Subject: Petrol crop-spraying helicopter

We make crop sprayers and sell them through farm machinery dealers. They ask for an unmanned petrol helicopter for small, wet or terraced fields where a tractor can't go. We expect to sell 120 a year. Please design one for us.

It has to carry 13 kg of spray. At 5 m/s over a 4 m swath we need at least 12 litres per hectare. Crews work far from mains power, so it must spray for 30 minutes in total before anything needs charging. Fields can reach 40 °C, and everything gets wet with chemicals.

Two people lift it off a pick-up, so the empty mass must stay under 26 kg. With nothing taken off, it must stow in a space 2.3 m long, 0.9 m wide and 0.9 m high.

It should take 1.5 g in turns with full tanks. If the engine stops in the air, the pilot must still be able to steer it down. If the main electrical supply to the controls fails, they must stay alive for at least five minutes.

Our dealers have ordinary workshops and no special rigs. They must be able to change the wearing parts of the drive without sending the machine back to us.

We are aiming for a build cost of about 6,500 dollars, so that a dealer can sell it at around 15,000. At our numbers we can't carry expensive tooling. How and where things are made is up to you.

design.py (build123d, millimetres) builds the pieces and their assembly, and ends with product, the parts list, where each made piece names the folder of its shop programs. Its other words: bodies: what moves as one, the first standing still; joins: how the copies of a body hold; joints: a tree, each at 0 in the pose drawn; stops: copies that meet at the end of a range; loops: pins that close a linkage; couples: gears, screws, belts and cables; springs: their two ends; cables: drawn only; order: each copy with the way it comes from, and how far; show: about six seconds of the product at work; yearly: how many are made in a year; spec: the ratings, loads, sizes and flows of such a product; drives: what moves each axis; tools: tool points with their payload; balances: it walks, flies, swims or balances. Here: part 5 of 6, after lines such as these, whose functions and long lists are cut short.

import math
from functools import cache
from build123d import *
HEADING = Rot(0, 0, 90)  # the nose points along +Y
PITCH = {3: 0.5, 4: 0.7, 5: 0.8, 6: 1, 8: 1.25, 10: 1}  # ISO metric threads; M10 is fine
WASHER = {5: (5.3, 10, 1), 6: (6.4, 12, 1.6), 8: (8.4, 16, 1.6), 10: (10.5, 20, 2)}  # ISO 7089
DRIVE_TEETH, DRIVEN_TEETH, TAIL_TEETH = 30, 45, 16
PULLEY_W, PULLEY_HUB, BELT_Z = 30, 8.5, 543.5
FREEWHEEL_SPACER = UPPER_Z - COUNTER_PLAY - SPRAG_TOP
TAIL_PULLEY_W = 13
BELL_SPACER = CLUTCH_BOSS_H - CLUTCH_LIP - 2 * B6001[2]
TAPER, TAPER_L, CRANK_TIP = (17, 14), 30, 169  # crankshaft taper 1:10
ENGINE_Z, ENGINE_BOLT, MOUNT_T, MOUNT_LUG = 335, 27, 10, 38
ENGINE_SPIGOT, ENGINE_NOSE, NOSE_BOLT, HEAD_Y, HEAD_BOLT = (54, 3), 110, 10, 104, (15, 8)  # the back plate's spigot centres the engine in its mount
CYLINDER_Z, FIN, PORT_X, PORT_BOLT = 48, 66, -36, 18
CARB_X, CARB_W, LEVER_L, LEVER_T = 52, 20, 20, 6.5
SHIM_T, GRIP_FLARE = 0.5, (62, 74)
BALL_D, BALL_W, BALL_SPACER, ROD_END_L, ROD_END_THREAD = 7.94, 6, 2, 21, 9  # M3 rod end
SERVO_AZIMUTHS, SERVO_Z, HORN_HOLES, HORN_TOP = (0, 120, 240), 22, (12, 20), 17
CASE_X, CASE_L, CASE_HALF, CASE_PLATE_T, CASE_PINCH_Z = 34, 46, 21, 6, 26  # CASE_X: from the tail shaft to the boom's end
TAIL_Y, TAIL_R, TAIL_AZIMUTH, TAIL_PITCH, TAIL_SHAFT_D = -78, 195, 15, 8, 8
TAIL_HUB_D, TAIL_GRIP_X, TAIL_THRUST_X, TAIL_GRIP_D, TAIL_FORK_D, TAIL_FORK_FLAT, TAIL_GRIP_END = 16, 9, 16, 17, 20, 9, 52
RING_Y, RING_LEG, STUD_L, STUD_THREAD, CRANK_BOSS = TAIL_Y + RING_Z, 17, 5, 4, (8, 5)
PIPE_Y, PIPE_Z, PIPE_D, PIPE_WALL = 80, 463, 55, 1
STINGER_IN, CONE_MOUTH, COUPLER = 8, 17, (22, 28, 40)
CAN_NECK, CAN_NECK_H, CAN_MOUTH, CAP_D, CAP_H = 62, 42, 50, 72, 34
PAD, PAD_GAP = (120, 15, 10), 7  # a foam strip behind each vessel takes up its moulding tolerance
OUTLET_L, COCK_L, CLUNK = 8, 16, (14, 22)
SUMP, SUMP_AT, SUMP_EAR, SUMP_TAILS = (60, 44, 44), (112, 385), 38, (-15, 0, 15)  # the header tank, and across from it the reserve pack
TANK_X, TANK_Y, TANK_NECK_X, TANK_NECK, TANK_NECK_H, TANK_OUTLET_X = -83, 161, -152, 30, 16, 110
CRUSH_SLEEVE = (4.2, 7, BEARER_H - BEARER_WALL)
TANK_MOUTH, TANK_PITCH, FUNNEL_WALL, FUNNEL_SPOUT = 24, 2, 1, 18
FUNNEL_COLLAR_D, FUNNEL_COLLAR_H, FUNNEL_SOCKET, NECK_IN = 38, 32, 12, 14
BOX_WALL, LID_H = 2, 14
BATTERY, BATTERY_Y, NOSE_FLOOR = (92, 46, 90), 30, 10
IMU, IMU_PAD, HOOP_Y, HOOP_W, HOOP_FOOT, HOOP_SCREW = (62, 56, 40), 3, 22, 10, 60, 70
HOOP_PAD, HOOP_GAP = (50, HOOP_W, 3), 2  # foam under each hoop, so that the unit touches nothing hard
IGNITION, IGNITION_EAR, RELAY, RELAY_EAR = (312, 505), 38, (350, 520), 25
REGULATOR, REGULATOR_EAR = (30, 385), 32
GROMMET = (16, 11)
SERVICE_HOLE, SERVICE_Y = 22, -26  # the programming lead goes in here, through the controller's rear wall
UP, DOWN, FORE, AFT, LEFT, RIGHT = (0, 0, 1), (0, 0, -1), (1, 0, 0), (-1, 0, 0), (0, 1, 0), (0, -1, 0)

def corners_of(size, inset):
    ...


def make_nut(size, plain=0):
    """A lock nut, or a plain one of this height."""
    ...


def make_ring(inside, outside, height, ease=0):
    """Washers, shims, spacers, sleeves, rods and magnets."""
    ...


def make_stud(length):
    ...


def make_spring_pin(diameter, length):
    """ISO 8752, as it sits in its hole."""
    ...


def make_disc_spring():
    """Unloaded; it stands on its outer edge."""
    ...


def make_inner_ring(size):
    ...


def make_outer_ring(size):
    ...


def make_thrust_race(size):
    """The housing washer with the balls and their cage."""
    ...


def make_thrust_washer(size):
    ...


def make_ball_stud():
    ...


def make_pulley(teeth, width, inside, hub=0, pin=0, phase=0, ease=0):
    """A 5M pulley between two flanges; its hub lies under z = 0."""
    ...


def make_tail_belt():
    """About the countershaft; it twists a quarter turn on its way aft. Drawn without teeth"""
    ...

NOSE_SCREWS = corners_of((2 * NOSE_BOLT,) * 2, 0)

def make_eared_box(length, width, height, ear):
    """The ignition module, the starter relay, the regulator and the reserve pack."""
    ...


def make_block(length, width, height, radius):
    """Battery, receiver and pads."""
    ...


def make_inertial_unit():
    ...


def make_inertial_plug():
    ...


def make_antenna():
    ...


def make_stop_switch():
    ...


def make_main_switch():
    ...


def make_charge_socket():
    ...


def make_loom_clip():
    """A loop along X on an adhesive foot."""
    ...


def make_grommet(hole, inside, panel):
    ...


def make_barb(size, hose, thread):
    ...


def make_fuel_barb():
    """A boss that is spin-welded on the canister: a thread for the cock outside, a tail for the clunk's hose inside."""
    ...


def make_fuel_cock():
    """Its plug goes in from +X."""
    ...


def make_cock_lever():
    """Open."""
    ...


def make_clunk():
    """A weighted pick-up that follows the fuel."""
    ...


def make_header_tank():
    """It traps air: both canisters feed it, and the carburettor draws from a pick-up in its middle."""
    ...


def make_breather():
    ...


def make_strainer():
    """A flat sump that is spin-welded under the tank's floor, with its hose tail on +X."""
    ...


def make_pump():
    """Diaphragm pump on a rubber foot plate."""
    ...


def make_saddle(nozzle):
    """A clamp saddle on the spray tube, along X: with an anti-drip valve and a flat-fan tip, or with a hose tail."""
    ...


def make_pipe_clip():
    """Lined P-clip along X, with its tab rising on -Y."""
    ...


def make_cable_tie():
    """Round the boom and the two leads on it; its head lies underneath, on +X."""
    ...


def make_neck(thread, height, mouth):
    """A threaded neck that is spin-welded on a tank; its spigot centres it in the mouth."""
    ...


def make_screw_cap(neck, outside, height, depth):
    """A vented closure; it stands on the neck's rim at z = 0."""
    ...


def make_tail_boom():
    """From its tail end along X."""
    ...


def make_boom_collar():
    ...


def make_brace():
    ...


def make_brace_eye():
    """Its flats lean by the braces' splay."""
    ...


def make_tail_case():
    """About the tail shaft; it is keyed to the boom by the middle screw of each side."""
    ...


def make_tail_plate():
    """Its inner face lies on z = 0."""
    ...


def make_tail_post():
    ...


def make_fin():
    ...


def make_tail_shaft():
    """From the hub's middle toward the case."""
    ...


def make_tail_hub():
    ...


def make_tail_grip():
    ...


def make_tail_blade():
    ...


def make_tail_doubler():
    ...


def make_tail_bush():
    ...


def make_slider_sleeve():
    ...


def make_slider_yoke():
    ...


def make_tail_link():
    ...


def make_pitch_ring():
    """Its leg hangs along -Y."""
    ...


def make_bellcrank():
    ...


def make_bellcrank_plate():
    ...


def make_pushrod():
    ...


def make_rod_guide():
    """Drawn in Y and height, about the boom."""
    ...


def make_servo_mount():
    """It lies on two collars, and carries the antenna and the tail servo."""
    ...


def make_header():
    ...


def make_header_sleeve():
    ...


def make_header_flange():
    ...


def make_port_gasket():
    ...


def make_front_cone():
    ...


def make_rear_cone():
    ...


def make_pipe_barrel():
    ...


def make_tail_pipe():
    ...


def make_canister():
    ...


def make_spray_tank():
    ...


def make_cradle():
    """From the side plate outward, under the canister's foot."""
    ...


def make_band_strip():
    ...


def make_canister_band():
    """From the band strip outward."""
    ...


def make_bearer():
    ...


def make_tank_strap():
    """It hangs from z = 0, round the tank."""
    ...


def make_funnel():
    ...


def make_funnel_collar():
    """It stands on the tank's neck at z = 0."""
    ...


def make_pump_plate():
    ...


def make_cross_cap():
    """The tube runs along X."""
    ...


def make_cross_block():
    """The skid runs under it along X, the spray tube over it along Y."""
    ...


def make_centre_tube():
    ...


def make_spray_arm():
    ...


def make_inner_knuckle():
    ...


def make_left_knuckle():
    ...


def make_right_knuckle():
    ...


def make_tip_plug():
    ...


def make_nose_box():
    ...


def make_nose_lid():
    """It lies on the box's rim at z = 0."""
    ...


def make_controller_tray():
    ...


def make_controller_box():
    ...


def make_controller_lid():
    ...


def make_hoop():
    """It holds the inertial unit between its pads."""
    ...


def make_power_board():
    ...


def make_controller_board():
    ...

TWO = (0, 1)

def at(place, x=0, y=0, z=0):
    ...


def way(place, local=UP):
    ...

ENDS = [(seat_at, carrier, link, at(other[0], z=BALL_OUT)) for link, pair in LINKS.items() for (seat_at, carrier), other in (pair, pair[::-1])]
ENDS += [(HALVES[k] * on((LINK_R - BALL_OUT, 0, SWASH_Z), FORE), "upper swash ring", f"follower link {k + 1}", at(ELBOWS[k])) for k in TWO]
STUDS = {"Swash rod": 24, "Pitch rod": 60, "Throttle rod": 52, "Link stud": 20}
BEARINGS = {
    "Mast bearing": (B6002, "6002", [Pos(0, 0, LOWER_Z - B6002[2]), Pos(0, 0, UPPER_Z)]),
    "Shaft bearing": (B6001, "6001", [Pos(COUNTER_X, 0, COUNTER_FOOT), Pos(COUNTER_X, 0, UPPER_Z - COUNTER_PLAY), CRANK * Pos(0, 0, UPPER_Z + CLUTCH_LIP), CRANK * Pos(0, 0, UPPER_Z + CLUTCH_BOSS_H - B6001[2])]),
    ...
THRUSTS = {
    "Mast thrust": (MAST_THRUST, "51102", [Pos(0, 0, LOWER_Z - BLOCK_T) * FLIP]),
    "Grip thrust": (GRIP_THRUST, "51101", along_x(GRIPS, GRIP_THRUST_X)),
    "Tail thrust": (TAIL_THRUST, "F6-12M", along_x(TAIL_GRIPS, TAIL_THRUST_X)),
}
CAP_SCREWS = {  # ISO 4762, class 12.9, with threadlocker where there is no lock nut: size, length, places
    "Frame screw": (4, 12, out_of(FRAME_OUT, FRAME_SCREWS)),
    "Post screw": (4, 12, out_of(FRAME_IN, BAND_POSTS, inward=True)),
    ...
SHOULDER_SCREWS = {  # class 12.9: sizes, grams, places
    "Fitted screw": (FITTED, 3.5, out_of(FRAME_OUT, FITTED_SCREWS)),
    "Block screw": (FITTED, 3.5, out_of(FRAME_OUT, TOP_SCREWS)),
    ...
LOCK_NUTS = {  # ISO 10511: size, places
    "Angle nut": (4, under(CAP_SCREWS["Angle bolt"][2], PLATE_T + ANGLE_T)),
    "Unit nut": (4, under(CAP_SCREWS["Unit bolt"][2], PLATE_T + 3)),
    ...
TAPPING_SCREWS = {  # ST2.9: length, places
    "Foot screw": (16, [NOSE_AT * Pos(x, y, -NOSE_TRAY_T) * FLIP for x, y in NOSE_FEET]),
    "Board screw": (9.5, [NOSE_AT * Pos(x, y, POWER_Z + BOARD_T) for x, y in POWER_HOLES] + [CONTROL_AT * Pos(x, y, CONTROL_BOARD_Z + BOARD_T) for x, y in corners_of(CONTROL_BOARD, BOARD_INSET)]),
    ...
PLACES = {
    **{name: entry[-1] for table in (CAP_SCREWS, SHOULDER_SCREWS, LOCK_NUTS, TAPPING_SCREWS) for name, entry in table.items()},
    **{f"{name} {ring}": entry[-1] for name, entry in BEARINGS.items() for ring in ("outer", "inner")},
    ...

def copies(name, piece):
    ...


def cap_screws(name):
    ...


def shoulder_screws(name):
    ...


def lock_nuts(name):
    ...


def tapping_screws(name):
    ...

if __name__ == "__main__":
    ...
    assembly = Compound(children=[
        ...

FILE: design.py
        *copies("Link stud", make_stud(STUDS["Link stud"])),  # Link stud
        *copies("Pushrod", make_pushrod()),  # Pushrod
        *copies("Tail boom", make_tail_boom()),  # Tail boom
        *copies("Tail belt", make_tail_belt()),  # Tail belt
        *copies("Boom collar", make_boom_collar()),  # Boom collar
        *copies("Rod guide", make_rod_guide()),  # Rod guide
        *copies("Cable tie", make_cable_tie()),  # Cable tie
        *copies("Brace", make_brace()),  # Brace
        *copies("Brace eye", make_brace_eye()),  # Brace eye
        *copies("Tail case", make_tail_case()),  # Tail case
        *copies("Tail plate", make_tail_plate()),  # Tail plate
        *copies("Tail post", make_tail_post()),  # Tail post
        *copies("Fin", make_fin()),  # Fin
        *copies("Tail shaft", make_tail_shaft()),  # Tail shaft
        *copies("Rear tail pulley", make_pulley(TAIL_TEETH, TAIL_PULLEY_W, TAIL_SHAFT_D, 22, 3)),  # Rear tail pulley
        *copies("Long tail spacer", make_ring(TAIL_SHAFT_D + 0.1, 10.4, CASE_HALF - TAIL_PULLEY_W / 2)),  # Long tail spacer
        *copies("Short tail spacer", make_ring(TAIL_SHAFT_D + 0.1, 10.4, CASE_HALF - TAIL_PULLEY_W / 2 - PULLEY_HUB)),  # Short tail spacer
        *copies("Tail hub", make_tail_hub()),  # Tail hub
        *copies("Tail hub pin", make_spring_pin(3, TAIL_HUB_D)),  # Tail hub pin
        *copies("Tail grip", make_tail_grip()),  # Tail grip
        *copies("Tail shim", make_ring(6.1, 8, SHIM_T)),  # Tail shim
        *copies("Tail washer", make_ring(3.2, 8, 1)),  # Tail washer
        *copies("Tail blade", make_tail_blade()),  # Tail blade
        *copies("Tail doubler", make_tail_doubler()),  # Tail doubler
        *copies("Tail bush", make_tail_bush()),  # Tail bush
        *copies("Tail bolt washer", make_ring(*WASHER[5])),  # Tail bolt washer
        *copies("Slider sleeve", make_slider_sleeve()),  # Slider sleeve
        *copies("Slider yoke", make_slider_yoke()),  # Slider yoke
        *copies("Tail link", make_tail_link()),  # Tail link
        *copies("Pitch ring", make_pitch_ring()),  # Pitch ring
        *copies("Ball stud", make_ball_stud()),  # Ball stud
        *copies("Bellcrank", make_bellcrank()),  # Bellcrank
        *copies("Bellcrank plate", make_bellcrank_plate()),  # Bellcrank plate
        *copies("Servo mount", make_servo_mount()),  # Servo mount
        *copies("Antenna", make_antenna()),  # Antenna
        *copies("Port gasket", make_port_gasket()),  # Port gasket
        *copies("Header flange", make_header_flange()),  # Header flange
        *copies("Header", make_header()),  # Header
        *copies("Header sleeve", make_header_sleeve()),  # Header sleeve
        *copies("Pipe coupler", make_ring(COUPLER[0] - 0.08, *COUPLER[1:])),  # Pipe coupler
        *copies("Coupler clip", make_ring(COUPLER[1], COUPLER[1] + 1.6, 8)),  # Coupler clip
        *copies("Front cone", make_front_cone()),  # Front cone
        *copies("Pipe barrel", make_pipe_barrel()),  # Pipe barrel
        *copies("Rear cone", make_rear_cone()),  # Rear cone
        *copies("Tail pipe", make_tail_pipe()),  # Tail pipe
        *copies("Pipe clip", make_pipe_clip()),  # Pipe clip
        *copies("Cradle", make_cradle()),  # Cradle
        *copies("Canister", make_canister()),  # Canister
        *copies("Canister neck", make_neck(CAN_NECK, CAN_NECK_H, CAN_MOUTH)),  # Canister neck
        *copies("Canister cap", make_screw_cap(CAN_NECK, CAP_D, CAP_H, CAP_H - 3)),  # Canister cap
        *copies("Fuel barb", make_fuel_barb()),  # Fuel barb
        *copies("Fuel cock", make_fuel_cock()),  # Fuel cock
        *copies("Cock lever", make_cock_lever()),  # Cock lever
        *copies("Clunk", make_clunk()),  # Clunk
        *copies("Header tank", make_header_tank()),  # Header tank
        *copies("Band strip", make_band_strip()),  # Band strip
        *copies("Canister band", make_canister_band()),  # Canister band
        *copies("Bearer", make_bearer()),  # Bearer
        *copies("Crush sleeve", make_ring(*CRUSH_SLEEVE)),  # Crush sleeve
        *copies("Vessel pad", make_block(*PAD, 1)),  # Vessel pad
        *copies("Spray tank", make_spray_tank()),  # Spray tank
        *copies("Tank strap", make_tank_strap()),  # Tank strap
        *copies("Tank neck", make_neck(TANK_NECK, TANK_NECK_H, TANK_MOUTH)),  # Tank neck
        *copies("Tank cap", make_screw_cap(TANK_NECK, FUNNEL_COLLAR_D, 16, 13)),  # Tank cap
        *copies("Breather", make_breather()),  # Breather
        *copies("Funnel collar", make_funnel_collar()),  # Funnel collar
        *copies("Funnel", make_funnel()),  # Funnel
        *copies("Strainer", make_strainer()),  # Strainer
        *copies("Pump plate", make_pump_plate()),  # Pump plate
        *copies("Pump", make_pump()),  # Pump
        *copies("Cross block", make_cross_block()),  # Cross block
        *copies("Cross cap", make_cross_cap()),  # Cross cap
        *copies("Centre tube", make_centre_tube()),  # Centre tube
        *copies("Inner knuckle", make_inner_knuckle()),  # Inner knuckle
        *copies("Left knuckle", make_left_knuckle()),  # Left knuckle
        *copies("Right knuckle", make_right_knuckle()),  # Right knuckle
        *copies("Hinge washer", make_ring(*WASHER[6])),  # Hinge washer
        *copies("Disc spring", make_disc_spring()),  # Disc spring
        *copies("Spray arm", make_spray_arm()),  # Spray arm
        *copies("Tip plug", make_tip_plug()),  # Tip plug
        *copies("Nozzle", make_saddle(True)),  # Nozzle
        *copies("Feed saddle", make_saddle(False)),  # Feed saddle
        *copies("Hose barb", make_barb(10, 6, 6)),  # Hose barb
        *copies("Ignition module", make_eared_box(58, 40, 22, IGNITION_EAR)),  # Ignition module
        *copies("Starter relay", make_eared_box(30, 28, 26, RELAY_EAR)),  # Starter relay
        *copies("Regulator", make_eared_box(48, 32, 20, REGULATOR_EAR)),  # Regulator
        *copies("Reserve pack", make_eared_box(58, 42, 24, SUMP_EAR)),  # Reserve pack
        *copies("Loom clip", make_loom_clip()),  # Loom clip
        *copies("Nose box", make_nose_box()),  # Nose box
        *copies("Nose lid", make_nose_lid()),  # Nose lid
        *copies("Battery", make_block(*BATTERY, 3)),  # Battery
        *copies("Battery pad", make_block(70, 36, 8, 3)),  # Battery pad
        *copies("Power board", make_power_board()),  # Power board
        *copies("Stop switch", make_stop_switch()),  # Stop switch
        *copies("Main switch", make_main_switch()),  # Main switch
        *copies("Charge socket", make_charge_socket()),  # Charge socket
        *copies("Switch nut", make_nut(6, 3)),  # Switch nut
        *copies("Main switch nut", make_nut(12, 6)),  # Main switch nut
        *copies("Socket nut", make_nut(8, 4)),  # Socket nut
        *copies("Grommet", make_grommet(*GROMMET, BOX_WALL)),  # Grommet
        *copies("Controller tray", make_controller_tray()),  # Controller tray
        *copies("Controller box", make_controller_box()),  # Controller box
        *copies("Service cover", make_grommet(SERVICE_HOLE, 0, BOX_WALL)),  # Service cover
        *copies("Controller lid", make_controller_lid()),  # Controller lid
        *copies("Controller board", make_controller_board()),  # Controller board
        *copies("Receiver", make_block(42, 24, 8, 2)),  # Receiver

        *copies("Gel pad", make_block(IMU[0] - 4, IMU[1] - 4, IMU_PAD, 3)),  # Gel pad
        *copies("Inertial unit", make_inertial_unit()),  # Inertial unit
        *copies("Inertial plug", make_inertial_plug()),  # Inertial plug
        *copies("Hoop", make_hoop()),  # Hoop
        *copies("Hoop pad", make_block(*HOOP_PAD, 1)),  # Hoop pad
        *copies("Tail thrust washer", make_thrust_washer(THRUSTS["Tail thrust"][0])),  # Tail thrust washer
        *copies("Tail thrust race", make_thrust_race(THRUSTS["Tail thrust"][0])),  # Tail thrust race
        *copies("Grip thrust washer", make_thrust_washer(THRUSTS["Grip thrust"][0])),  # Grip thrust washer
        *copies("Grip thrust race", make_thrust_race(THRUSTS["Grip thrust"][0])),  # Grip thrust race
        *copies("Mast thrust washer", make_thrust_washer(THRUSTS["Mast thrust"][0])),  # Mast thrust washer
        *copies("Mast thrust race", make_thrust_race(THRUSTS["Mast thrust"][0])),  # Mast thrust race
        *copies("Slider bearing inner", make_inner_ring(BEARINGS["Slider bearing"][0])),  # Slider bearing inner
        *copies("Slider bearing outer", make_outer_ring(BEARINGS["Slider bearing"][0])),  # Slider bearing outer
        *copies("Tail grip bearing inner", make_inner_ring(BEARINGS["Tail grip bearing"][0])),  # Tail grip bearing inner
        *copies("Tail grip bearing outer", make_outer_ring(BEARINGS["Tail grip bearing"][0])),  # Tail grip bearing outer
        *copies("Tail bearing inner", make_inner_ring(BEARINGS["Tail bearing"][0])),  # Tail bearing inner
        *copies("Tail bearing outer", make_outer_ring(BEARINGS["Tail bearing"][0])),  # Tail bearing outer
        *copies("Swash bearing inner", make_inner_ring(BEARINGS["Swash bearing"][0])),  # Swash bearing inner
        *copies("Swash bearing outer", make_outer_ring(BEARINGS["Swash bearing"][0])),  # Swash bearing outer
        *copies("Grip bearing inner", make_inner_ring(BEARINGS["Grip bearing"][0])),  # Grip bearing inner
        *copies("Grip bearing outer", make_outer_ring(BEARINGS["Grip bearing"][0])),  # Grip bearing outer
        *copies("Fork bearing inner", make_inner_ring(BEARINGS["Fork bearing"][0])),  # Fork bearing inner
        *copies("Fork bearing outer", make_outer_ring(BEARINGS["Fork bearing"][0])),  # Fork bearing outer
        *copies("Idler bearing inner", make_inner_ring(BEARINGS["Idler bearing"][0])),  # Idler bearing inner
        *copies("Idler bearing outer", make_outer_ring(BEARINGS["Idler bearing"][0])),  # Idler bearing outer
        *copies("Shaft bearing inner", make_inner_ring(BEARINGS["Shaft bearing"][0])),  # Shaft bearing inner
        *copies("Shaft bearing outer", make_outer_ring(BEARINGS["Shaft bearing"][0])),  # Shaft bearing outer
        *copies("Mast bearing inner", make_inner_ring(BEARINGS["Mast bearing"][0])),  # Mast bearing inner
        *copies("Mast bearing outer", make_outer_ring(BEARINGS["Mast bearing"][0])),  # Mast bearing outer
        *tapping_screws("Hoop screw"),  # Hoop screw
        *tapping_screws("Lid screw"),  # Lid screw
        *tapping_screws("Board screw"),  # Board screw
        *tapping_screws("Foot screw"),  # Foot screw
        *lock_nuts("Hinge nut"),  # Hinge nut
        *lock_nuts("Pump nut"),  # Pump nut
        *lock_nuts("Plate nut"),  # Plate nut
        *lock_nuts("Strap nut"),  # Strap nut
        *lock_nuts("Clip nut"),  # Clip nut
        *lock_nuts("Tail blade nut"),  # Tail blade nut
        *lock_nuts("Brace nut"),  # Brace nut
        *lock_nuts("Blade nut"),  # Blade nut
        *lock_nuts("Hub nut"),  # Hub nut
        *lock_nuts("Servo nut"),  # Servo nut
        *lock_nuts("Unit nut"),  # Unit nut
        *lock_nuts("Angle nut"),  # Angle nut
        *cap_screws("Hinge bolt"),  # Hinge bolt
        *cap_screws("Cross screw"),  # Cross screw
        *cap_screws("Pump bolt"),  # Pump bolt
        *cap_screws("Plate bolt"),  # Plate bolt
        *cap_screws("Strap bolt"),  # Strap bolt
        *cap_screws("Band screw"),  # Band screw
        *cap_screws("Cradle screw"),  # Cradle screw
        *cap_screws("Clip bolt"),  # Clip bolt
        *cap_screws("Flange screw"),  # Flange screw
        *cap_screws("Tray screw"),  # Tray screw
        *cap_screws("Mount screw"),  # Mount screw
        *shoulder_screws("Tail blade bolt"),  # Tail blade bolt
        *cap_screws("Tail grip screw"),  # Tail grip screw
        *cap_screws("Crank plate screw"),  # Crank plate screw
        *cap_screws("Case screw"),  # Case screw
        *cap_screws("Fin screw"),  # Fin screw
        *cap_screws("Brace screw"),  # Brace screw
        *cap_screws("Brace bolt"),  # Brace bolt
        *cap_screws("Pinch screw"),  # Pinch screw
        *shoulder_screws("Blade bolt"),  # Blade bolt
        *cap_screws("Arm screw"),  # Arm screw
        *cap_screws("Spindle screw"),  # Spindle screw
        *shoulder_screws("Hub bolt"),  # Hub bolt
        *cap_screws("Link screw"),  # Link screw
        *cap_screws("Servo bolt"),  # Servo bolt
        *cap_screws("Servo screw"),  # Servo screw
        *cap_screws("Bracket screw"),  # Bracket screw
        *cap_screws("Deck screw"),  # Deck screw
        *cap_screws("Mast screw"),  # Mast screw
        *cap_screws("Gear screw"),  # Gear screw
        *cap_screws("Bell screw"),  # Bell screw
        *cap_screws("Starter screw"),  # Starter screw
        *tapping_screws("Shroud screw"),  # Shroud screw
        *cap_screws("Floor screw"),  # Floor screw
        *cap_screws("Baffle screw"),  # Baffle screw
        *cap_screws("Idler screw"),  # Idler screw
        *cap_screws("Tension screw"),  # Tension screw
        *cap_screws("Engine screw"),  # Engine screw
        *cap_screws("Arch screw"),  # Arch screw
        *cap_screws("Unit bolt"),  # Unit bolt
        *cap_screws("Angle bolt"),  # Angle bolt
        *cap_screws("Post screw"),  # Post screw
        *shoulder_screws("Block screw"),  # Block screw
        *shoulder_screws("Fitted screw"),  # Fitted screw
        *cap_screws("Frame screw"),  # Frame screw
    ])


# ---------------------------------------------------------------- the product

def nth(name, *numbers):
    return [f"{name}-{n}" for n in numbers]


def span(name, first, last):
    return nth(name, *range(first, last + 1))


def every(*names):
    return [copy for name in names for copy in span(name, 1, len(PLACES[name]))]


def one(k, *names):
    """Copy k + 1 of each piece."""
    return [f"{name}-{k + 1}" for name in names]


def two(k, *names):
    """Pair k + 1 of each piece."""
    return [copy for name in names for copy in nth(name, 2 * k + 1, 2 * k + 2)]


def thread(size, start, end, male=False, pitch=None):
    return {"male": male, "d": size, "pitch": pitch or PITCH[size], "from": list(start), "to": list(end)}


def made(name, material, finish, **more):
    return {name: {"folder": name.lower().replace(" ", "_"), "material": material, "finish": finish, **more}}


def bought(name, what, material, finish, grams, **more):
    return {name: {"bought": what, "material": material, "finish": finish, "grams": grams, **more}}


ALU, HARD_ALU, SHEET_ALU, TUBE_ALU = "aluminium 6061-T6", "aluminium 7075-T6", "aluminium 5052-H32", "aluminium 6063-T6"
SHAFTING, ACETAL, LAMINATE, STAINLESS = "alloy steel 42CrMo4", "acetal (POM)", "phenolic laminate", "stainless steel 304"
BLACK, RED, SILVER, SPRAY_RED = "#1e1d22 anodised aluminium", "#8c1c22 anodised aluminium", "aluminium", "#cf4a26 anodised aluminium"
ENGINE = "petrol motor, two-stroke flat twin 80 cc, 5.5 kW at 9000 rpm, with carburettor and air filter"
SERVO = "hobby servo standard 80 g, digital, 270 deg, 5 N m, 7.4 V, with metal horn"
ROD_END = "female rod end M3, right-hand, bore 3, 2.4 kN"
COCK = "petrol cock M8 x 1, hose 4 mm, with a sprung plug and FKM seals"
ENGINE_THREADS = [
    *[thread(5, (x, y, 0), (x, y, 11)) for x, y in corners_of((2 * ENGINE_BOLT,) * 2, 0)],
    *[thread(5, (PORT_X, y, CYLINDER_Z + z), (PORT_X + 12, y, CYLINDER_Z + z)) for y, z in corners_of((2 * PIPE_Y, 2 * PORT_BOLT), 0)],
    *[thread(4, (x, y, CYLINDER_Z + HEAD_BOLT[1]), (x, y - math.copysign(9, y), CYLINDER_Z + HEAD_BOLT[1])) for x, y in corners_of((2 * HEAD_BOLT[0], 2 * HEAD_Y), 0)],
    *[thread(4, (x, y, ENGINE_NOSE), (x, y, ENGINE_NOSE - 9)) for x, y in NOSE_SCREWS],
]

PIECES = {
    **made("Skid", TUBE_ALU, SILVER), **made("Arch", ALU, SILVER), **made("Arch saddle", ALU, BLACK), **made("Arch cap", ALU, BLACK),
    **made("Side plate", ALU, BLACK), **made("Lower angle", TUBE_ALU, BLACK), **made("Cross member", ALU, RED),
    **made("Brace bar", HARD_ALU, RED),
    **made("Bearing block", ALU, RED), **made("Clutch block", ALU, BLACK), **made("Engine mount", ALU, BLACK), **made("Nose tray", ALU, BLACK), **made("Boom clamp", ALU, RED),
    **made("Fan", ALU, SILVER), **made("Shroud", "PA12", "black plastic"), **made("Flywheel", "steel C45", "blackened steel"), **made("Clutch shoe", "steel C45", "blackened steel"),
    **made("Shroud floor", SHEET_ALU, BLACK), **made("Left baffle", SHEET_ALU, BLACK), **made("Right baffle", SHEET_ALU, BLACK),
    **made("Driven pulley", ALU, SILVER), **made("Idler axle", "stainless steel 303", "stainless steel"), **made("Idler roller", HARD_ALU, BLACK),
    **made("Clutch spring", "spring steel", "spring steel"), **made("Clutch bell", SHAFTING, "blackened steel"), **made("Clutch liner", LAMINATE, "brown plastic"),
    **made("Countershaft", "case-hardening steel 16MnCr5", "ground steel"), **made("Main gear", SHAFTING, "#8c1c22 paint"), **made("Gear hub", HARD_ALU, RED),
    **made("Mast", SHAFTING, "ground steel"), **made("Mast collar", ALU, RED),
    **made("Hub", HARD_ALU, BLACK), **made("Spindle", SHAFTING, "ground steel"), **made("Damper", "rubber NBR", "black rubber"), **made("Grip", HARD_ALU, BLACK), **made("Pitch arm", HARD_ALU, RED),
    **made("Main blade", "ash", "white paint"), **made("Root doubler", ALU, "white paint"), **made("Root bush", "stainless steel 303", "stainless steel"),
    **made("Trailing edge", "cedar", "white paint"), **made("Root washer", ALU, BLACK), **made("Tail doubler", ALU, BLACK), **made("Tail bush", "stainless steel 303", "stainless steel"),
    **made("Upper swash ring", HARD_ALU, RED), **made("Lower swash ring", HARD_ALU, BLACK), **made("Follower arm", HARD_ALU, BLACK), **made("Follower link", ACETAL, "black plastic"),
    **made("Servo deck", ALU, BLACK), **made("Servo bracket", SHEET_ALU, BLACK), **made("Swash guide", SHEET_ALU, BLACK), **made("Guide bush", ACETAL, "black plastic"), **made("Pushrod", ALU, BLACK),
    **made("Tail boom", ALU, "#33333b anodised aluminium"), **made("Boom collar", ALU, BLACK), **made("Rod guide", "ABS", "white plastic"), **made("Brace", ALU, BLACK), **made("Brace eye", ALU, BLACK),
    **made("Tail case", ALU, BLACK), **made("Tail plate", ALU, BLACK), **made("Tail post", ALU, RED), **made("Fin", HARD_ALU, "#2b2b30 anodised aluminium"), **made("Tail shaft", SHAFTING, "ground steel"),
    **made("Tail hub", SHAFTING, "blackened steel"), **made("Tail grip", HARD_ALU, RED), **made("Tail blade", "plywood", "#26262a paint"),
    **made("Slider sleeve", "phosphor bronze", "bronze"), **made("Slider yoke", HARD_ALU, BLACK), **made("Tail link", ACETAL, "black plastic"), **made("Pitch ring", HARD_ALU, BLACK),
    **made("Bellcrank", HARD_ALU, BLACK), **made("Bellcrank plate", ALU, BLACK), **made("Servo mount", SHEET_ALU, BLACK),
    **made("Header flange", STAINLESS, "stainless steel"), **made("Header", STAINLESS, "stainless steel"),
    **made("Front cone", "aluminium 3003-H14", SILVER), **made("Pipe barrel", TUBE_ALU, SILVER), **made("Rear cone", "aluminium 3003-H14", SILVER), **made("Tail pipe", TUBE_ALU, SILVER),
    **made("Cradle", SHEET_ALU, BLACK), **made("Band strip", SHEET_ALU, BLACK), **made("Canister band", STAINLESS, "black paint", flexible=True),
    **made("Canister", "HDPE", "#e4e2c8 plastic"), **made("Spray tank", "HDPE", "#eef3e2 plastic"),
    **made("Bearer", TUBE_ALU, BLACK), **made("Tank strap", STAINLESS, "stainless steel", flexible=True), **made("Pump plate", SHEET_ALU, BLACK), **made("Funnel", "aluminium 3003-H14", SILVER),
    **made("Funnel collar", ALU, "#d0352b anodised aluminium", threads=[thread(TANK_NECK, (0, 0, -NECK_IN), (0, 0, -4), False, TANK_PITCH)]),
    **made("Cross block", ALU, SPRAY_RED), **made("Cross cap", ALU, SPRAY_RED), **made("Centre tube", TUBE_ALU, SPRAY_RED), **made("Spray arm", TUBE_ALU, SPRAY_RED),
    **made("Inner knuckle", ALU, SPRAY_RED), **made("Left knuckle", ALU, SPRAY_RED), **made("Right knuckle", ALU, SPRAY_RED), **made("Tip plug", ALU, SPRAY_RED),
    **made("Nose box", "PA12", "#c9ccc8 plastic"), **made("Nose lid", "PA12", "#d6d6d4 plastic"), **made("Power board", "FR4", "green plastic"),
    **made("Controller tray", SHEET_ALU, SILVER), **made("Controller box", "PA12", "white plastic"), **made("Controller lid", "PA12", "white plastic"), **made("Controller board", "FR4", "green plastic"),
    **made("Hoop", SHEET_ALU, "white paint"),
    **{name: {"bought": f"ISO4762 M{size}x{length}"} for name, (size, length, _) in CAP_SCREWS.items()},
    **{name: bought(name, f"shoulder screw {d} x {length} with a thread M{size} x {tip}, 12.9", "alloy steel", "blackened steel", grams, threads=[thread(size, (0, 0, -length), (0, 0, -length - tip), True)])[name] for name, ((d, length, size, tip), grams, _) in SHOULDER_SCREWS.items()},
    **{name: {"bought": f"ISO7089 M{size}"} for name, size in (("Tail bolt washer", 5), ("Hub washer", 6), ("Hinge washer", 6), ("Idler washer", 6), ("Blade nut washer", 8), ("Blade bolt washer", 10))},
    **{name: {"bought": f"ISO10511 M{size}"} for name, (size, _) in LOCK_NUTS.items()},
    **{name: {"bought": f"TAPPING 2.9x{length}"} for name, (length, _) in TAPPING_SCREWS.items()},
    **{name: bought(name, f"threaded rod M3 x {length}, A2", STAINLESS, "stainless steel", round(0.045 * length, 1), threads=[thread(3, (0, 0, 0), (0, 0, -length), True)])[name] for name, length in STUDS.items()},
    **{f"{name} {ring}": {"bought": f"BEARING {number}"} for name, (_, number, _) in BEARINGS.items() for ring in ("outer", "inner") if number != "6806"},
    **bought("Swash bearing outer", "thin section bearing 30 x 42 x 7, radial, sealed, 2.9 kN", "bearing steel", "ground steel", 15),
    **bought("Swash bearing inner", "thin section bearing 30 x 42 x 7, radial, sealed, 2.9 kN", "bearing steel", "ground steel", 10),
    **{f"{name} {ring}": {"bought": f"axial ball bearing {number}, {size[0]} x {size[1]} x {size[2]}, greased", "material": "bearing steel", "finish": "ground steel"} for name, (size, number, _) in THRUSTS.items() for ring in ("race", "washer")},
    **bought("Swivel ball", "spherical plain bearing GE17C, 17 x 30 x 14, PTFE lined", "bearing steel", "chrome", 22),
    **bought("Swivel race", "spherical plain bearing GE17C, 17 x 30 x 14, PTFE lined", "bearing steel", "ground steel", 17),
    **bought("Swivel bush", "wrapped composite bush 15 x 17 x 15, PTFE lined", "steel", "steel", 5.5),
    "Crank nut": {"bought": "ISO4032 M10x1"}, "Flywheel screw": {"bought": "ISO10642 M4x14"}, "Collar screw": {"bought": "ISO4026 M5x6"},
    "Guide pin": {"bought": "ISO2338 4x50"}, "Magnet": {"bought": "MAGNET 4x2"}, "Rod nut": {"bought": "ISO4032 M3"}, "Sensor nut": {"bought": "ISO4035 M8x1"},
    "Switch nut": {"bought": "ISO4035 M6x0.75"}, "Main switch nut": {"bought": "ISO4035 M12x1"}, "Socket nut": {"bought": "ISO4035 M8x0.75"},
    **bought("Main switch", "toggle switch, on-off, 28 V 20 A, bush M12 x 1", "PA6", "black plastic", 20, threads=[thread(12, (0, 0, 0), (0, 0, 11), True, 1)]),
    **bought("Charge socket", "DC panel socket 5.5 x 2.1, 5 A, bush M8 x 0.75", "PA6", "black plastic", 4, threads=[thread(8, (0, 0, 0), (0, 0, 7), True, 0.75)]),
    **bought("Regulator", "switching regulator module, 12 V in, 7.4 V out, 15 A and 30 A peak, in a potted aluminium case", "aluminium", "black paint", 70),
    **bought("Loom clip", "self-adhesive cable clip for 8 mm", "PA6", "black plastic", 0.6),
    **bought("Tail washer", "hardened washer 3.2 x 8 x 1", "steel", "blackened steel", 0.3), **bought("Heat washer", "PTFE washer 4.3 x 8.5 x 2", "PTFE", "white plastic", 0.2),
    **bought("Pivot bush", "dry-running plain bush 4 x 5.5 x 4", "POM", "grey plastic", 0.1), **bought("Crush sleeve", "spacer sleeve 4.2 x 7 x 23.5", "aluminium", SILVER, 1.6),
    **bought("Blade weight", "flat brass bar 6 x 5 x 850", "brass", "white paint", 217), **bought("Port gasket", "exhaust gasket of flexible graphite, 1.2 mm, bolted down to 1", "graphite", "grey paint", 1.5, flexible=True),
    **bought("Vessel pad", "self-adhesive EPDM foam strip 120 x 15 x 10", "foam", "black rubber", 2),
    **bought("Stop switch", "miniature toggle switch, on-off, 28 V 6 A, bush M6 x 0.75", "PA6", "black plastic", 4, threads=[thread(6, (0, 0, 0), (0, 0, 8), True, 0.75)]),
    **bought("Spring pin", "grooved pin with neck DIN 1469 3 x 16", "steel", "steel", 0.8),
    **bought("Shoe screw", "shoulder screw 6 x 12 with a short thread M5 x 5, 12.9", "alloy steel", "blackened steel", 6, threads=[thread(5, (0, 0, -12), (0, 0, -17), True)]),
    **bought("Pivot screw", "shoulder screw 4 x 6 with a short thread M3 x 4, 12.9", "alloy steel", "blackened steel", 1.6, threads=[thread(3, (0, 0, -6), (0, 0, -10), True)]),
    **bought("Ball stud", "ball stud 5 mm, M3", "stainless steel", "stainless steel", 1, threads=[thread(3, (0, 0, 0), (0, 0, -STUD_THREAD), True)]),
    **bought("Drive pin", "slotted spring pin ISO 8752 4 x 24, heavy duty, 11.24 kN", "spring steel", "blackened steel", 1.5),
    **bought("Gear pin", "slotted spring pin ISO 8752 5 x 24, heavy duty, 17.54 kN", "spring steel", "blackened steel", 2.4),
    **bought("Pulley pin", "slotted spring pin ISO 8752 3 x 20, heavy duty, 6.32 kN", "spring steel", "blackened steel", 0.7),
    **bought("Tail hub pin", "slotted spring pin ISO 8752 3 x 16, heavy duty, 6.32 kN", "spring steel", "blackened steel", 0.6),
    **bought("Bell washer", "washer 6.4 x 16 x 1.6", "steel", "zinc steel", 2), **bought("Mast washer", "large washer ISO 7093 M8", "steel", "zinc steel", 6),
    **bought("Spindle washer", "hardened washer 8.4 x 15 x 2", "steel", "blackened steel", 2), **bought("Shaft spacer", "spacer sleeve 12 x 16 x 5", "steel", "steel", 3.4),
    **bought("Bell spacer", f"spacer sleeve 12 x 16 x {BELL_SPACER:g}", "steel", "steel", 9.8), **bought("Bearing sleeve", f"spacer sleeve 24 x 27.8 x {BELL_SPACER:g}", "aluminium", SILVER, 6),
    **bought("Grip spacer", "shim ring 12 x 15.6 x 1", "steel", "steel", 0.6), **bought("Damper washer", "shim ring DIN 988 12 x 18 x 1", "steel", "steel", 1.1), **bought("Grip shim", "shim ring 12 x 15.6 x 0.5", "steel", "steel", 0.3), **bought("Tail shim", "shim ring 6 x 8 x 0.5", "steel", "steel", 0.1),
    **bought("Long tail spacer", "spacer sleeve 8 x 10.4 x 14.5", "aluminium", SILVER, 1.3), **bought("Short tail spacer", "spacer sleeve 8 x 10.4 x 6", "aluminium", SILVER, 0.6),
    **bought("Link spacer", "spacer sleeve 3 x 4.5 x 2", "brass", "brass", 0.15),
    **bought("Rod end", ROD_END, "zinc steel", "zinc steel", 4.5, threads=[thread(3, (0, 0, -ROD_END_L), (0, 0, ROD_END_THREAD + 1 - ROD_END_L))]),
    **bought("Rod end ball", ROD_END, "bearing steel", "chrome", 1.5),
    **bought("Servo", SERVO, "pa6, glass-filled", "black plastic", 76),
    **bought("Servo horn", SERVO, "aluminium", RED, 4, threads=[thread(3, (r, 0, HORN_TOP), (r, 0, 12)) for r in HORN_HOLES]),
    **bought("Engine", ENGINE, "aluminium", "#4a4a4e paint", 1950, threads=ENGINE_THREADS),
    **bought("Crankshaft", ENGINE, "alloy steel", "ground steel", 240, threads=[thread(10, (0, 0, CRANK_TIP), (0, 0, CRANK_TIP - 20), True)]),
    **bought("Throttle lever", ENGINE, "brass", "brass", 10, threads=[thread(3, (LEVER_L, 0, LEVER_T), (LEVER_L, 0, 0.5))]),
    **bought("Starter", "starter motor 12 V 200 W with Bendix pinion, module 1, 12 teeth", "steel", "blackened steel", 320),
    **bought("Drive pulley", "timing pulley 5 mm GT, 30 teeth, 25 mm belt, bore 12", "aluminium", SILVER, 125),
    **bought("Front tail pulley", "timing pulley HTD 5M, 16 teeth, 9 mm belt, bore 12", "aluminium", SILVER, 18), **bought("Rear tail pulley", "timing pulley HTD 5M, 16 teeth, 9 mm belt, bore 8", "aluminium", SILVER, 21),
    **bought("Drive belt", "timing belt round-tooth 5 mm, 25 wide, endless, 400 long, 80 teeth, high-capacity GT3", "rubber", "black rubber", 41, flexible=True),
    **bought("Tail belt", "timing belt round-tooth 5 mm, 9 wide, endless, 3000 long, 600 teeth", "rubber", "black rubber", 92, flexible=True),
    **bought("Freewheel", "sprag freewheel CSK15PP with two keyways, 15 x 35 x 11, 17 N m", "bearing steel", "ground steel", 60), **bought("Freewheel spacer", f"spacer sleeve 12 x 17 x {FREEWHEEL_SPACER:g}", "steel", "steel", 5.3),
    **bought("Shaft key", "parallel key DIN 6885-3 A 5 x 3 x 18, steel C45", "steel", "steel", 2), **bought("Pulley key", "parallel key DIN6885 A 2 x 2 x 20, steel C45", "steel", "steel", 0.6),
    **bought("Circlip", "bore circlip DIN 472 35 x 1.5, groove 37 x 1.6", "spring steel", "blackened steel", 3.5, flexible=True),
    **bought("Disc spring", "disc spring DIN 2093 A, 12.5 x 6.2 x 0.7, 660 N, stainless", "stainless steel 301", "stainless steel", 0.5, flexible=True),
    **bought("Speed sensor", "Hall sensor M8 x 1, 5 V", "brass", "nickel", 14, threads=[thread(8, (0, 0, 0), (0, 0, -24), True, 1)]),
    **bought("Arch cushion", "rubber clamp insert for 18 mm tube and a seat 22 x 14, flanged and slit", "rubber", "black rubber", 2),
    **bought("Cable tie", "cable tie 200 x 4.8", "PA6", "white plastic", 1, flexible=True),
    **bought("Pipe coupler", "PTFE exhaust coupler 28 x 40, a tight push fit on 22 mm tube", "PTFE", "black plastic", 20), **bought("Coupler clip", "spring band clip 28", "spring steel", "blackened steel", 5, flexible=True),
    **bought("Pipe clip", "P-clip 55 with silicone lining", "aluminium", "white paint", 20),
    **bought("Canister neck", "spin-weld tank neck DIN 61", "HDPE", "#e4e2c8 plastic", 45, threads=[thread(CAN_NECK, (0, 0, CAN_NECK_H), (0, 0, 4), True, 6)]),
    **bought("Tank neck", "spin-weld tank neck 30 x 2", "HDPE", "#eef3e2 plastic", 7, threads=[thread(TANK_NECK, (0, 0, TANK_NECK_H), (0, 0, 1.5), True, TANK_PITCH)]),
    **bought("Canister cap", "vented screw cap DIN 61", "HDPE", "#ecebd2 plastic", 35, threads=[thread(CAN_NECK, (0, 0, 0), (0, 0, 3 - CAP_H), False, 6)]),
    **bought("Tank cap", "vented screw cap 30 x 2", "HDPE", "white plastic", 7, threads=[thread(TANK_NECK, (0, 0, 0), (0, 0, -13), False, TANK_PITCH)]),
    **bought("Fuel barb", "spin-weld tank boss M8 x 1 with an inner hose tail 4 mm", "HDPE", "#e4e2c8 plastic", 1.5, threads=[thread(8, (0, 0, OUTLET_L), (0, 0, 1.5), False, 1)]),
    **bought("Fuel cock", COCK, "aluminium", BLACK, 7, threads=[thread(8, (0, 0, 0), (0, 0, -6), True, 1)]), **bought("Cock lever", COCK, "POM", "black plastic", 2),
    **bought("Clunk", "fuel clunk with felt filter, hose 4 mm", "brass", "brass", 14), **bought("Header tank", "air-trap header tank 90 ml for petrol, with two inlets and a centre pick-up, hose 4 mm", "HDPE", "#e4e2c8 plastic", 35),
    **bought("Header sleeve", "basalt-fibre exhaust sleeve for 22 mm tube, 4 thick, 750 C", "fabric", "#2a2826 paint", 35, flexible=True),
    **bought("Breather", "spin-weld tank breather with float valve", "HDPE", "#eef3e2 plastic", 3),
    **bought("Hose barb", "hose barb fitting M10x1 with captive FKM O-ring, hose 6 mm, straight, aluminium", "aluminium", SILVER, 4, threads=[thread(10, (0, 0, 0), (0, 0, -6), True)]),
    **bought("Strainer", "spin-weld tank sump with an 80 mesh strainer under a screw-off bowl, hose 6 mm", "HDPE", "#b59a3c plastic", 12),
    **bought("Pump", "diaphragm pump 12 V 25 W, 1 l/min at 3 bar, with check valves", "PP", "black plastic", 260),
    **bought("Nozzle", "flat-fan nozzle 110-01, 0.32 l/min at 2.5 bar, on a clamp saddle for 18 mm tube with anti-drip valve", "POM", "#4a2a20 plastic", 16),
    **bought("Feed saddle", "clamp saddle for 18 mm tube with hose tail 6 mm", "POM", "black plastic", 8),
    **bought("Ignition module", "twin ignition module 12 V 0.8 A", "aluminium", SILVER, 170), **bought("Starter relay", "relay 12 V 70 A with mounting ears", "PA6", "black plastic", 35),
    **bought("Battery", "LiFePO4 starter battery 12.8 V 5 Ah with protection board (cuts off at 120 A), thermistor and plugs", "plastic", "blue plastic", 620), **bought("Battery pad", "self-adhesive foam pad 70 x 36 x 8", "foam", "black rubber", 2),
    **bought("Grommet", "rubber grommet for a 16 mm hole, 16 x 11, 2 mm panel", "rubber", "black rubber", 1), **bought("Service cover", "blind grommet for a 22 mm hole, 2 mm panel", "silicone", "white plastic", 2.5),
    **bought("Reserve pack", "back-up supply for servos, LiFePO4 6.6 V 0.7 Ah, with switch, charger, change-over diode, protection board and thermistor", "ABS", "black plastic", 70),
    **bought("Receiver", "2.4 GHz radio receiver with data link, 5 V 0.5 W", "ABS", "black plastic", 14), **bought("Antenna", "satellite receiver and compass 5 V 0.4 W", "ABS", "white plastic", 35),
    **bought("Inertial unit", "inertial measurement unit 5 V 1 W", "aluminium", "#2f4598 paint", 140), **bought("Inertial plug", "circular plug GX16, 4 pins", "zinc", "white plastic", 14),
    **bought("Gel pad", "self-adhesive damping pad 58 x 52 x 3", "foam", "grey rubber", 4.5), **bought("Hoop pad", "self-adhesive damping strip 50 x 10 x 3", "foam", "white plastic", 0.5),
}

BODIES = {
    "frame": [],
    "rotor": every("Mast", "Mast collar", "Collar screw", "Mast washer", "Mast screw", "Mast thrust washer", "Mast bearing inner", "Main gear", "Gear hub", "Gear screw", "Gear pin", "Magnet", "Hub", "Hub bolt", "Hub washer", "Hub nut",
                   "Spindle", "Damper", "Damper washer", "Grip spacer", "Grip shim", "Grip bearing inner", "Fork bearing inner", "Grip thrust washer", "Spindle washer", "Spindle screw") + nth("Pivot screw", 1, 2),
    "countershaft": every("Countershaft", "Driven pulley", "Freewheel", "Shaft key", "Pulley key", "Circlip", "Freewheel spacer", "Front tail pulley") + two(0, "Shaft bearing inner") + one(0, "Shaft spacer", "Pulley pin"),
    "idler": every("Idler roller", "Idler bearing outer"),
    "bell": every("Clutch bell", "Clutch liner", "Drive pulley", "Drive pin", "Bell spacer", "Bell screw") + two(1, "Shaft bearing inner") + ["Shaft spacer-2", "Bell washer-1"],
    "crank": every("Crankshaft", "Fan", "Crank nut", "Flywheel", "Flywheel screw", "Shoe screw", "Clutch spring"),
    **{f"shoe {k + 1}": one(k, "Clutch shoe", "Spring pin") for k in TWO},
    "throttle": ["Throttle lever-1"],
    **{name: [f"Servo horn-{k + 1}"] for k, name in enumerate(("swash servo 1", "swash servo 2", "swash servo 3", "tail servo", "throttle servo"))},
    "swivel": every("Swivel ball", "Swivel bush"),
    "upper swash ring": every("Upper swash ring", "Swivel race", "Swash bearing inner"),
    "lower swash ring": every("Lower swash ring", "Swash bearing outer", "Guide pin"),
    "guide bush": ["Guide bush-1"],
    **{f"swash rod {k + 1}": one(k, "Swash rod") for k in range(3)},
    **{f"pitch link {k + 1}": one(k, "Pitch rod") for k in TWO},
    "throttle link": ["Throttle rod-1"],
    "pushrod": ["Pushrod-1", *two(0, "Link stud")],
    **{f"follower arm {k + 1}": one(k, "Follower arm", "Pivot bush") + one(k + 2, "Pivot screw") for k in TWO},
    **{f"follower link {k + 1}": one(k, "Follower link") + one(k + 2, "Link stud") for k in TWO},
    **{f"grip {k + 1}": one(k, "Grip", "Pitch arm", "Grip thrust race", "Grip bearing outer", "Fork bearing outer", "Blade bolt", "Blade bolt washer", "Blade nut washer", "Blade nut") + two(k, "Arm screw") for k in TWO},
    **{f"blade {k + 1}": one(k, "Main blade", "Trailing edge", "Root bush", "Blade weight") + two(k, "Root doubler", "Root washer") for k in TWO},
    "tail rotor": every("Tail shaft", "Rear tail pulley", "Long tail spacer", "Short tail spacer", "Tail bearing inner", "Tail hub", "Tail hub pin", "Tail grip bearing inner", "Tail thrust washer", "Tail shim", "Tail washer", "Tail grip screw") + ["Pulley pin-2"],
    "slider": every("Slider sleeve", "Slider yoke", "Slider bearing inner") + nth("Pivot screw", 5, 6),
    "pitch ring": every("Pitch ring", "Slider bearing outer", "Ball stud"),
    "bellcrank": ["Bellcrank-1", "Pivot bush-3"],
    **{f"tail link {k + 1}": one(k, "Tail link") for k in TWO},
    **{f"tail grip {k + 1}": one(k, "Tail grip", "Tail thrust race", "Tail blade bolt", "Tail bolt washer", "Tail blade nut") + two(k, "Tail grip bearing outer") + one(k + 6, "Pivot screw") for k in TWO},
    **{f"tail blade {k + 1}": one(k, "Tail blade", "Tail bush") + two(k, "Tail doubler") for k in TWO},
    **{f"fuel cock {k + 1}": one(k, "Cock lever") for k in TWO},
    **{f"spray arm {k + 1}": [f"{side} knuckle-1", *one(k, "Spray arm", "Tip plug"), *nth("Nozzle", 2 * k + 2, 2 * k + 3), *one(k + 2, "Hose barb")] for k, side in enumerate(("Left", "Right"))},
}
for number, (_, carrier, link, _) in enumerate(ENDS):
    BODIES[carrier] += one(number, "Rod end ball", "Link spacer", "Link screw")
    BODIES[link] += one(number, "Rod end", "Rod nut")[:2 if number < len(PLACES["Rod nut"]) else 1]

JOINS = [
    *[[skid, arch, "weld"] for skid in every("Skid") for arch in every("Arch")],  # TIG
    *[[f"Arch cushion-{k + 1}", f"Arch-{k // 2 + 1}", "clamp"] for k in range(4)],
    *[[*one(k, "Mast bearing outer", "Bearing block"), "press"] for k in TWO],
    *[[ring, "Idler roller-1", "press"] for ring in every("Idler bearing outer")],
    *[[ring, "Clutch block-1", "press"] for ring in two(1, "Shaft bearing outer")],
    *[[ring, shaft, "press"] for k, shaft in enumerate(("Countershaft-1", "Clutch bell-1")) for ring in two(k, "Shaft bearing inner")],
    ["Fan-1", "Crankshaft-1", "press"], ["Clutch liner-1", "Clutch bell-1", "glue"],
    *[[*one(k, "Spring pin", "Clutch shoe"), "press"] for k in TWO],
    *[[wheel, other, "press"] for wheel in every("Freewheel") for other in ("Countershaft-1", "Driven pulley-1")],
    *[[pin, other, "press"] for pin, *others in (("Drive pin-1", "Drive pulley-1", "Clutch bell-1"), ("Pulley pin-1", "Front tail pulley-1", "Countershaft-1"), ("Gear pin-1", "Gear hub-1", "Mast-1"),
                                                 ("Pulley pin-2", "Rear tail pulley-1", "Tail shaft-1"), ("Tail hub pin-1", "Tail hub-1", "Tail shaft-1")) for other in others],
    ["Circlip-1", "Driven pulley-1", "snap"], *[["Pulley key-1", wheel, "glue"] for wheel in every("Freewheel")], ["Magnet-1", "Mast collar-2", "glue"], ["Swivel bush-1", "Swivel ball-1", "press"],
    *[[damper, other, "press"] for damper in every("Damper") for other in ("Hub-1", "Spindle-1")],
    *[[ring, f"Grip-{k + 1}", "press"] for k in TWO for ring in one(k, "Grip bearing outer", "Fork bearing outer")],
    *[[ring, f"Tail grip-{k + 1}", "press"] for k in TWO for ring in two(k, "Tail grip bearing outer")],
    *[[part, f"Main blade-{k + 1}", "glue"] for k in TWO for part in one(k, "Trailing edge", "Root bush", "Blade weight") + two(k, "Root doubler")],
    *[[*one(k, "Root washer", "Root doubler"), "glue"] for k in range(4)],
    *[[part, f"Tail blade-{k + 1}", "glue"] for k in TWO for part in one(k, "Tail bush") + two(k, "Tail doubler")],
    *[[bush, lever, "press"] for bush, lever in zip(every("Pivot bush"), every("Follower arm", "Bellcrank"))],
    ["Swivel race-1", "Upper swash ring-1", "glue"], ["Swash bearing inner-1", "Upper swash ring-1", "glue"], ["Swash bearing outer-1", "Lower swash ring-1", "glue"], ["Guide pin-1", "Lower swash ring-1", "press"],
    *[[clamp, "Tail boom-1", "clamp"] for clamp in every("Boom clamp", "Boom collar", "Tail case")],
    ["Rod guide-1", "Tail boom-1", "glue"], ["Cable tie-1", "Tail boom-1", "tie"], ["Antenna-1", "Servo mount-1", "glue"],
    *[[eye, f"Brace-{k + 1}", "glue"] for k in TWO for eye in two(k, "Brace eye")],
    *[[*one(k, "Tail bearing outer", "Tail plate"), "press"] for k in TWO],
    ["Slider yoke-1", "Slider sleeve-1", "press"], ["Slider bearing inner-1", "Slider sleeve-1", "press"], ["Slider bearing outer-1", "Pitch ring-1", "press"],
    *[[*one(k, *pair), "weld"] for k in TWO for pair in (("Header", "Header flange"), ("Front cone", "Pipe barrel"), ("Rear cone", "Pipe barrel"), ("Tail pipe", "Rear cone"))],  # TIG
    *[[*one(k, "Pipe coupler", end), "press"] for k in TWO for end in ("Header", "Front cone")],
    *[[f"{clip}-{k + 1}", f"{held}-{k % 2 + 1}", "clamp"] for clip, held in (("Coupler clip", "Pipe coupler"), ("Pipe clip", "Pipe barrel"), ("Tank strap", "Spray tank")) for k in range(4)],
    *[[*one(k, "Canister band", "Canister"), "clamp"] for k in TWO],
    *[[*one(k, *pair), "weld"] for k in TWO for pair in (("Canister neck", "Canister"), ("Fuel barb", "Canister"), ("Tank neck", "Spray tank"), ("Strainer", "Spray tank"), ("Breather", "Spray tank"))],  # spin welds
    *[[pad, back, "glue"] for pad, back in zip(every("Vessel pad"), nth("Bearer", 1, 1, 2, 2) + every("Band strip"))],
    *[[clip, f"Side plate-{1 if place.position.Y > 0 else 2}", "glue"] for clip, place in zip(every("Loom clip"), PLACES["Loom clip"])],
    ["Funnel-1", "Funnel collar-1", "glue"],
    *[[half, tube, "clamp"] for k in TWO for cap, tube in ((k, f"Skid-{k + 1}"), (k + 2, "Centre tube-1")) for half in one(cap, "Cross cap") + one(k, "Cross block")],
    *[[part, "Centre tube-1", "glue"] for part in every("Inner knuckle")], *[[part, "Centre tube-1", "clamp"] for part in ["Nozzle-1", *every("Feed saddle")]],
    *[[part, f"Spray arm-{k + 1}", how] for k, side in enumerate(("Left", "Right")) for part, how in ((f"{side} knuckle-1", "glue"), (f"Tip plug-{k + 1}", "glue"), (f"Nozzle-{2 * k + 2}", "clamp"), (f"Nozzle-{2 * k + 3}", "clamp"))],
    *[[grommet, box, "snap"] for k, box in enumerate(("Nose box-1", "Controller box-1")) for grommet in two(k, "Grommet")], ["Service cover-1", "Controller box-1", "snap"],
    ["Battery pad-1", "Nose lid-1", "glue"], ["Receiver-1", "Controller lid-1", "glue"], ["Gel pad-1", "Controller lid-1", "glue"], *[[pad, "Inertial unit-1", "glue"] for pad in every("Gel pad", "Hoop pad")],
    ["Inertial plug-1", "Inertial unit-1", "press"],  # pushed on and held by its own screw ring
]


def turned(vector):
    """A point or direction of the craft, as it stands."""
    return at(HEADING, *vector)


def line(place, local=UP):
    return {"at": turned(at(place)), "axis": turned(way(place, local))}


def joint(name, kind, parent, place, local=UP, **more):
    return {"name": name, "type": kind, "on": parent, "moves": name, **line(place, local), **more}


# The servos' ranges are the controller's end points: 16 degrees of blade pitch each way, 20 at the tail, and the throttle from shut to open
SERVO_SWING, TAIL_SWING, THROTTLE_SWING = 36, 22, 37.5
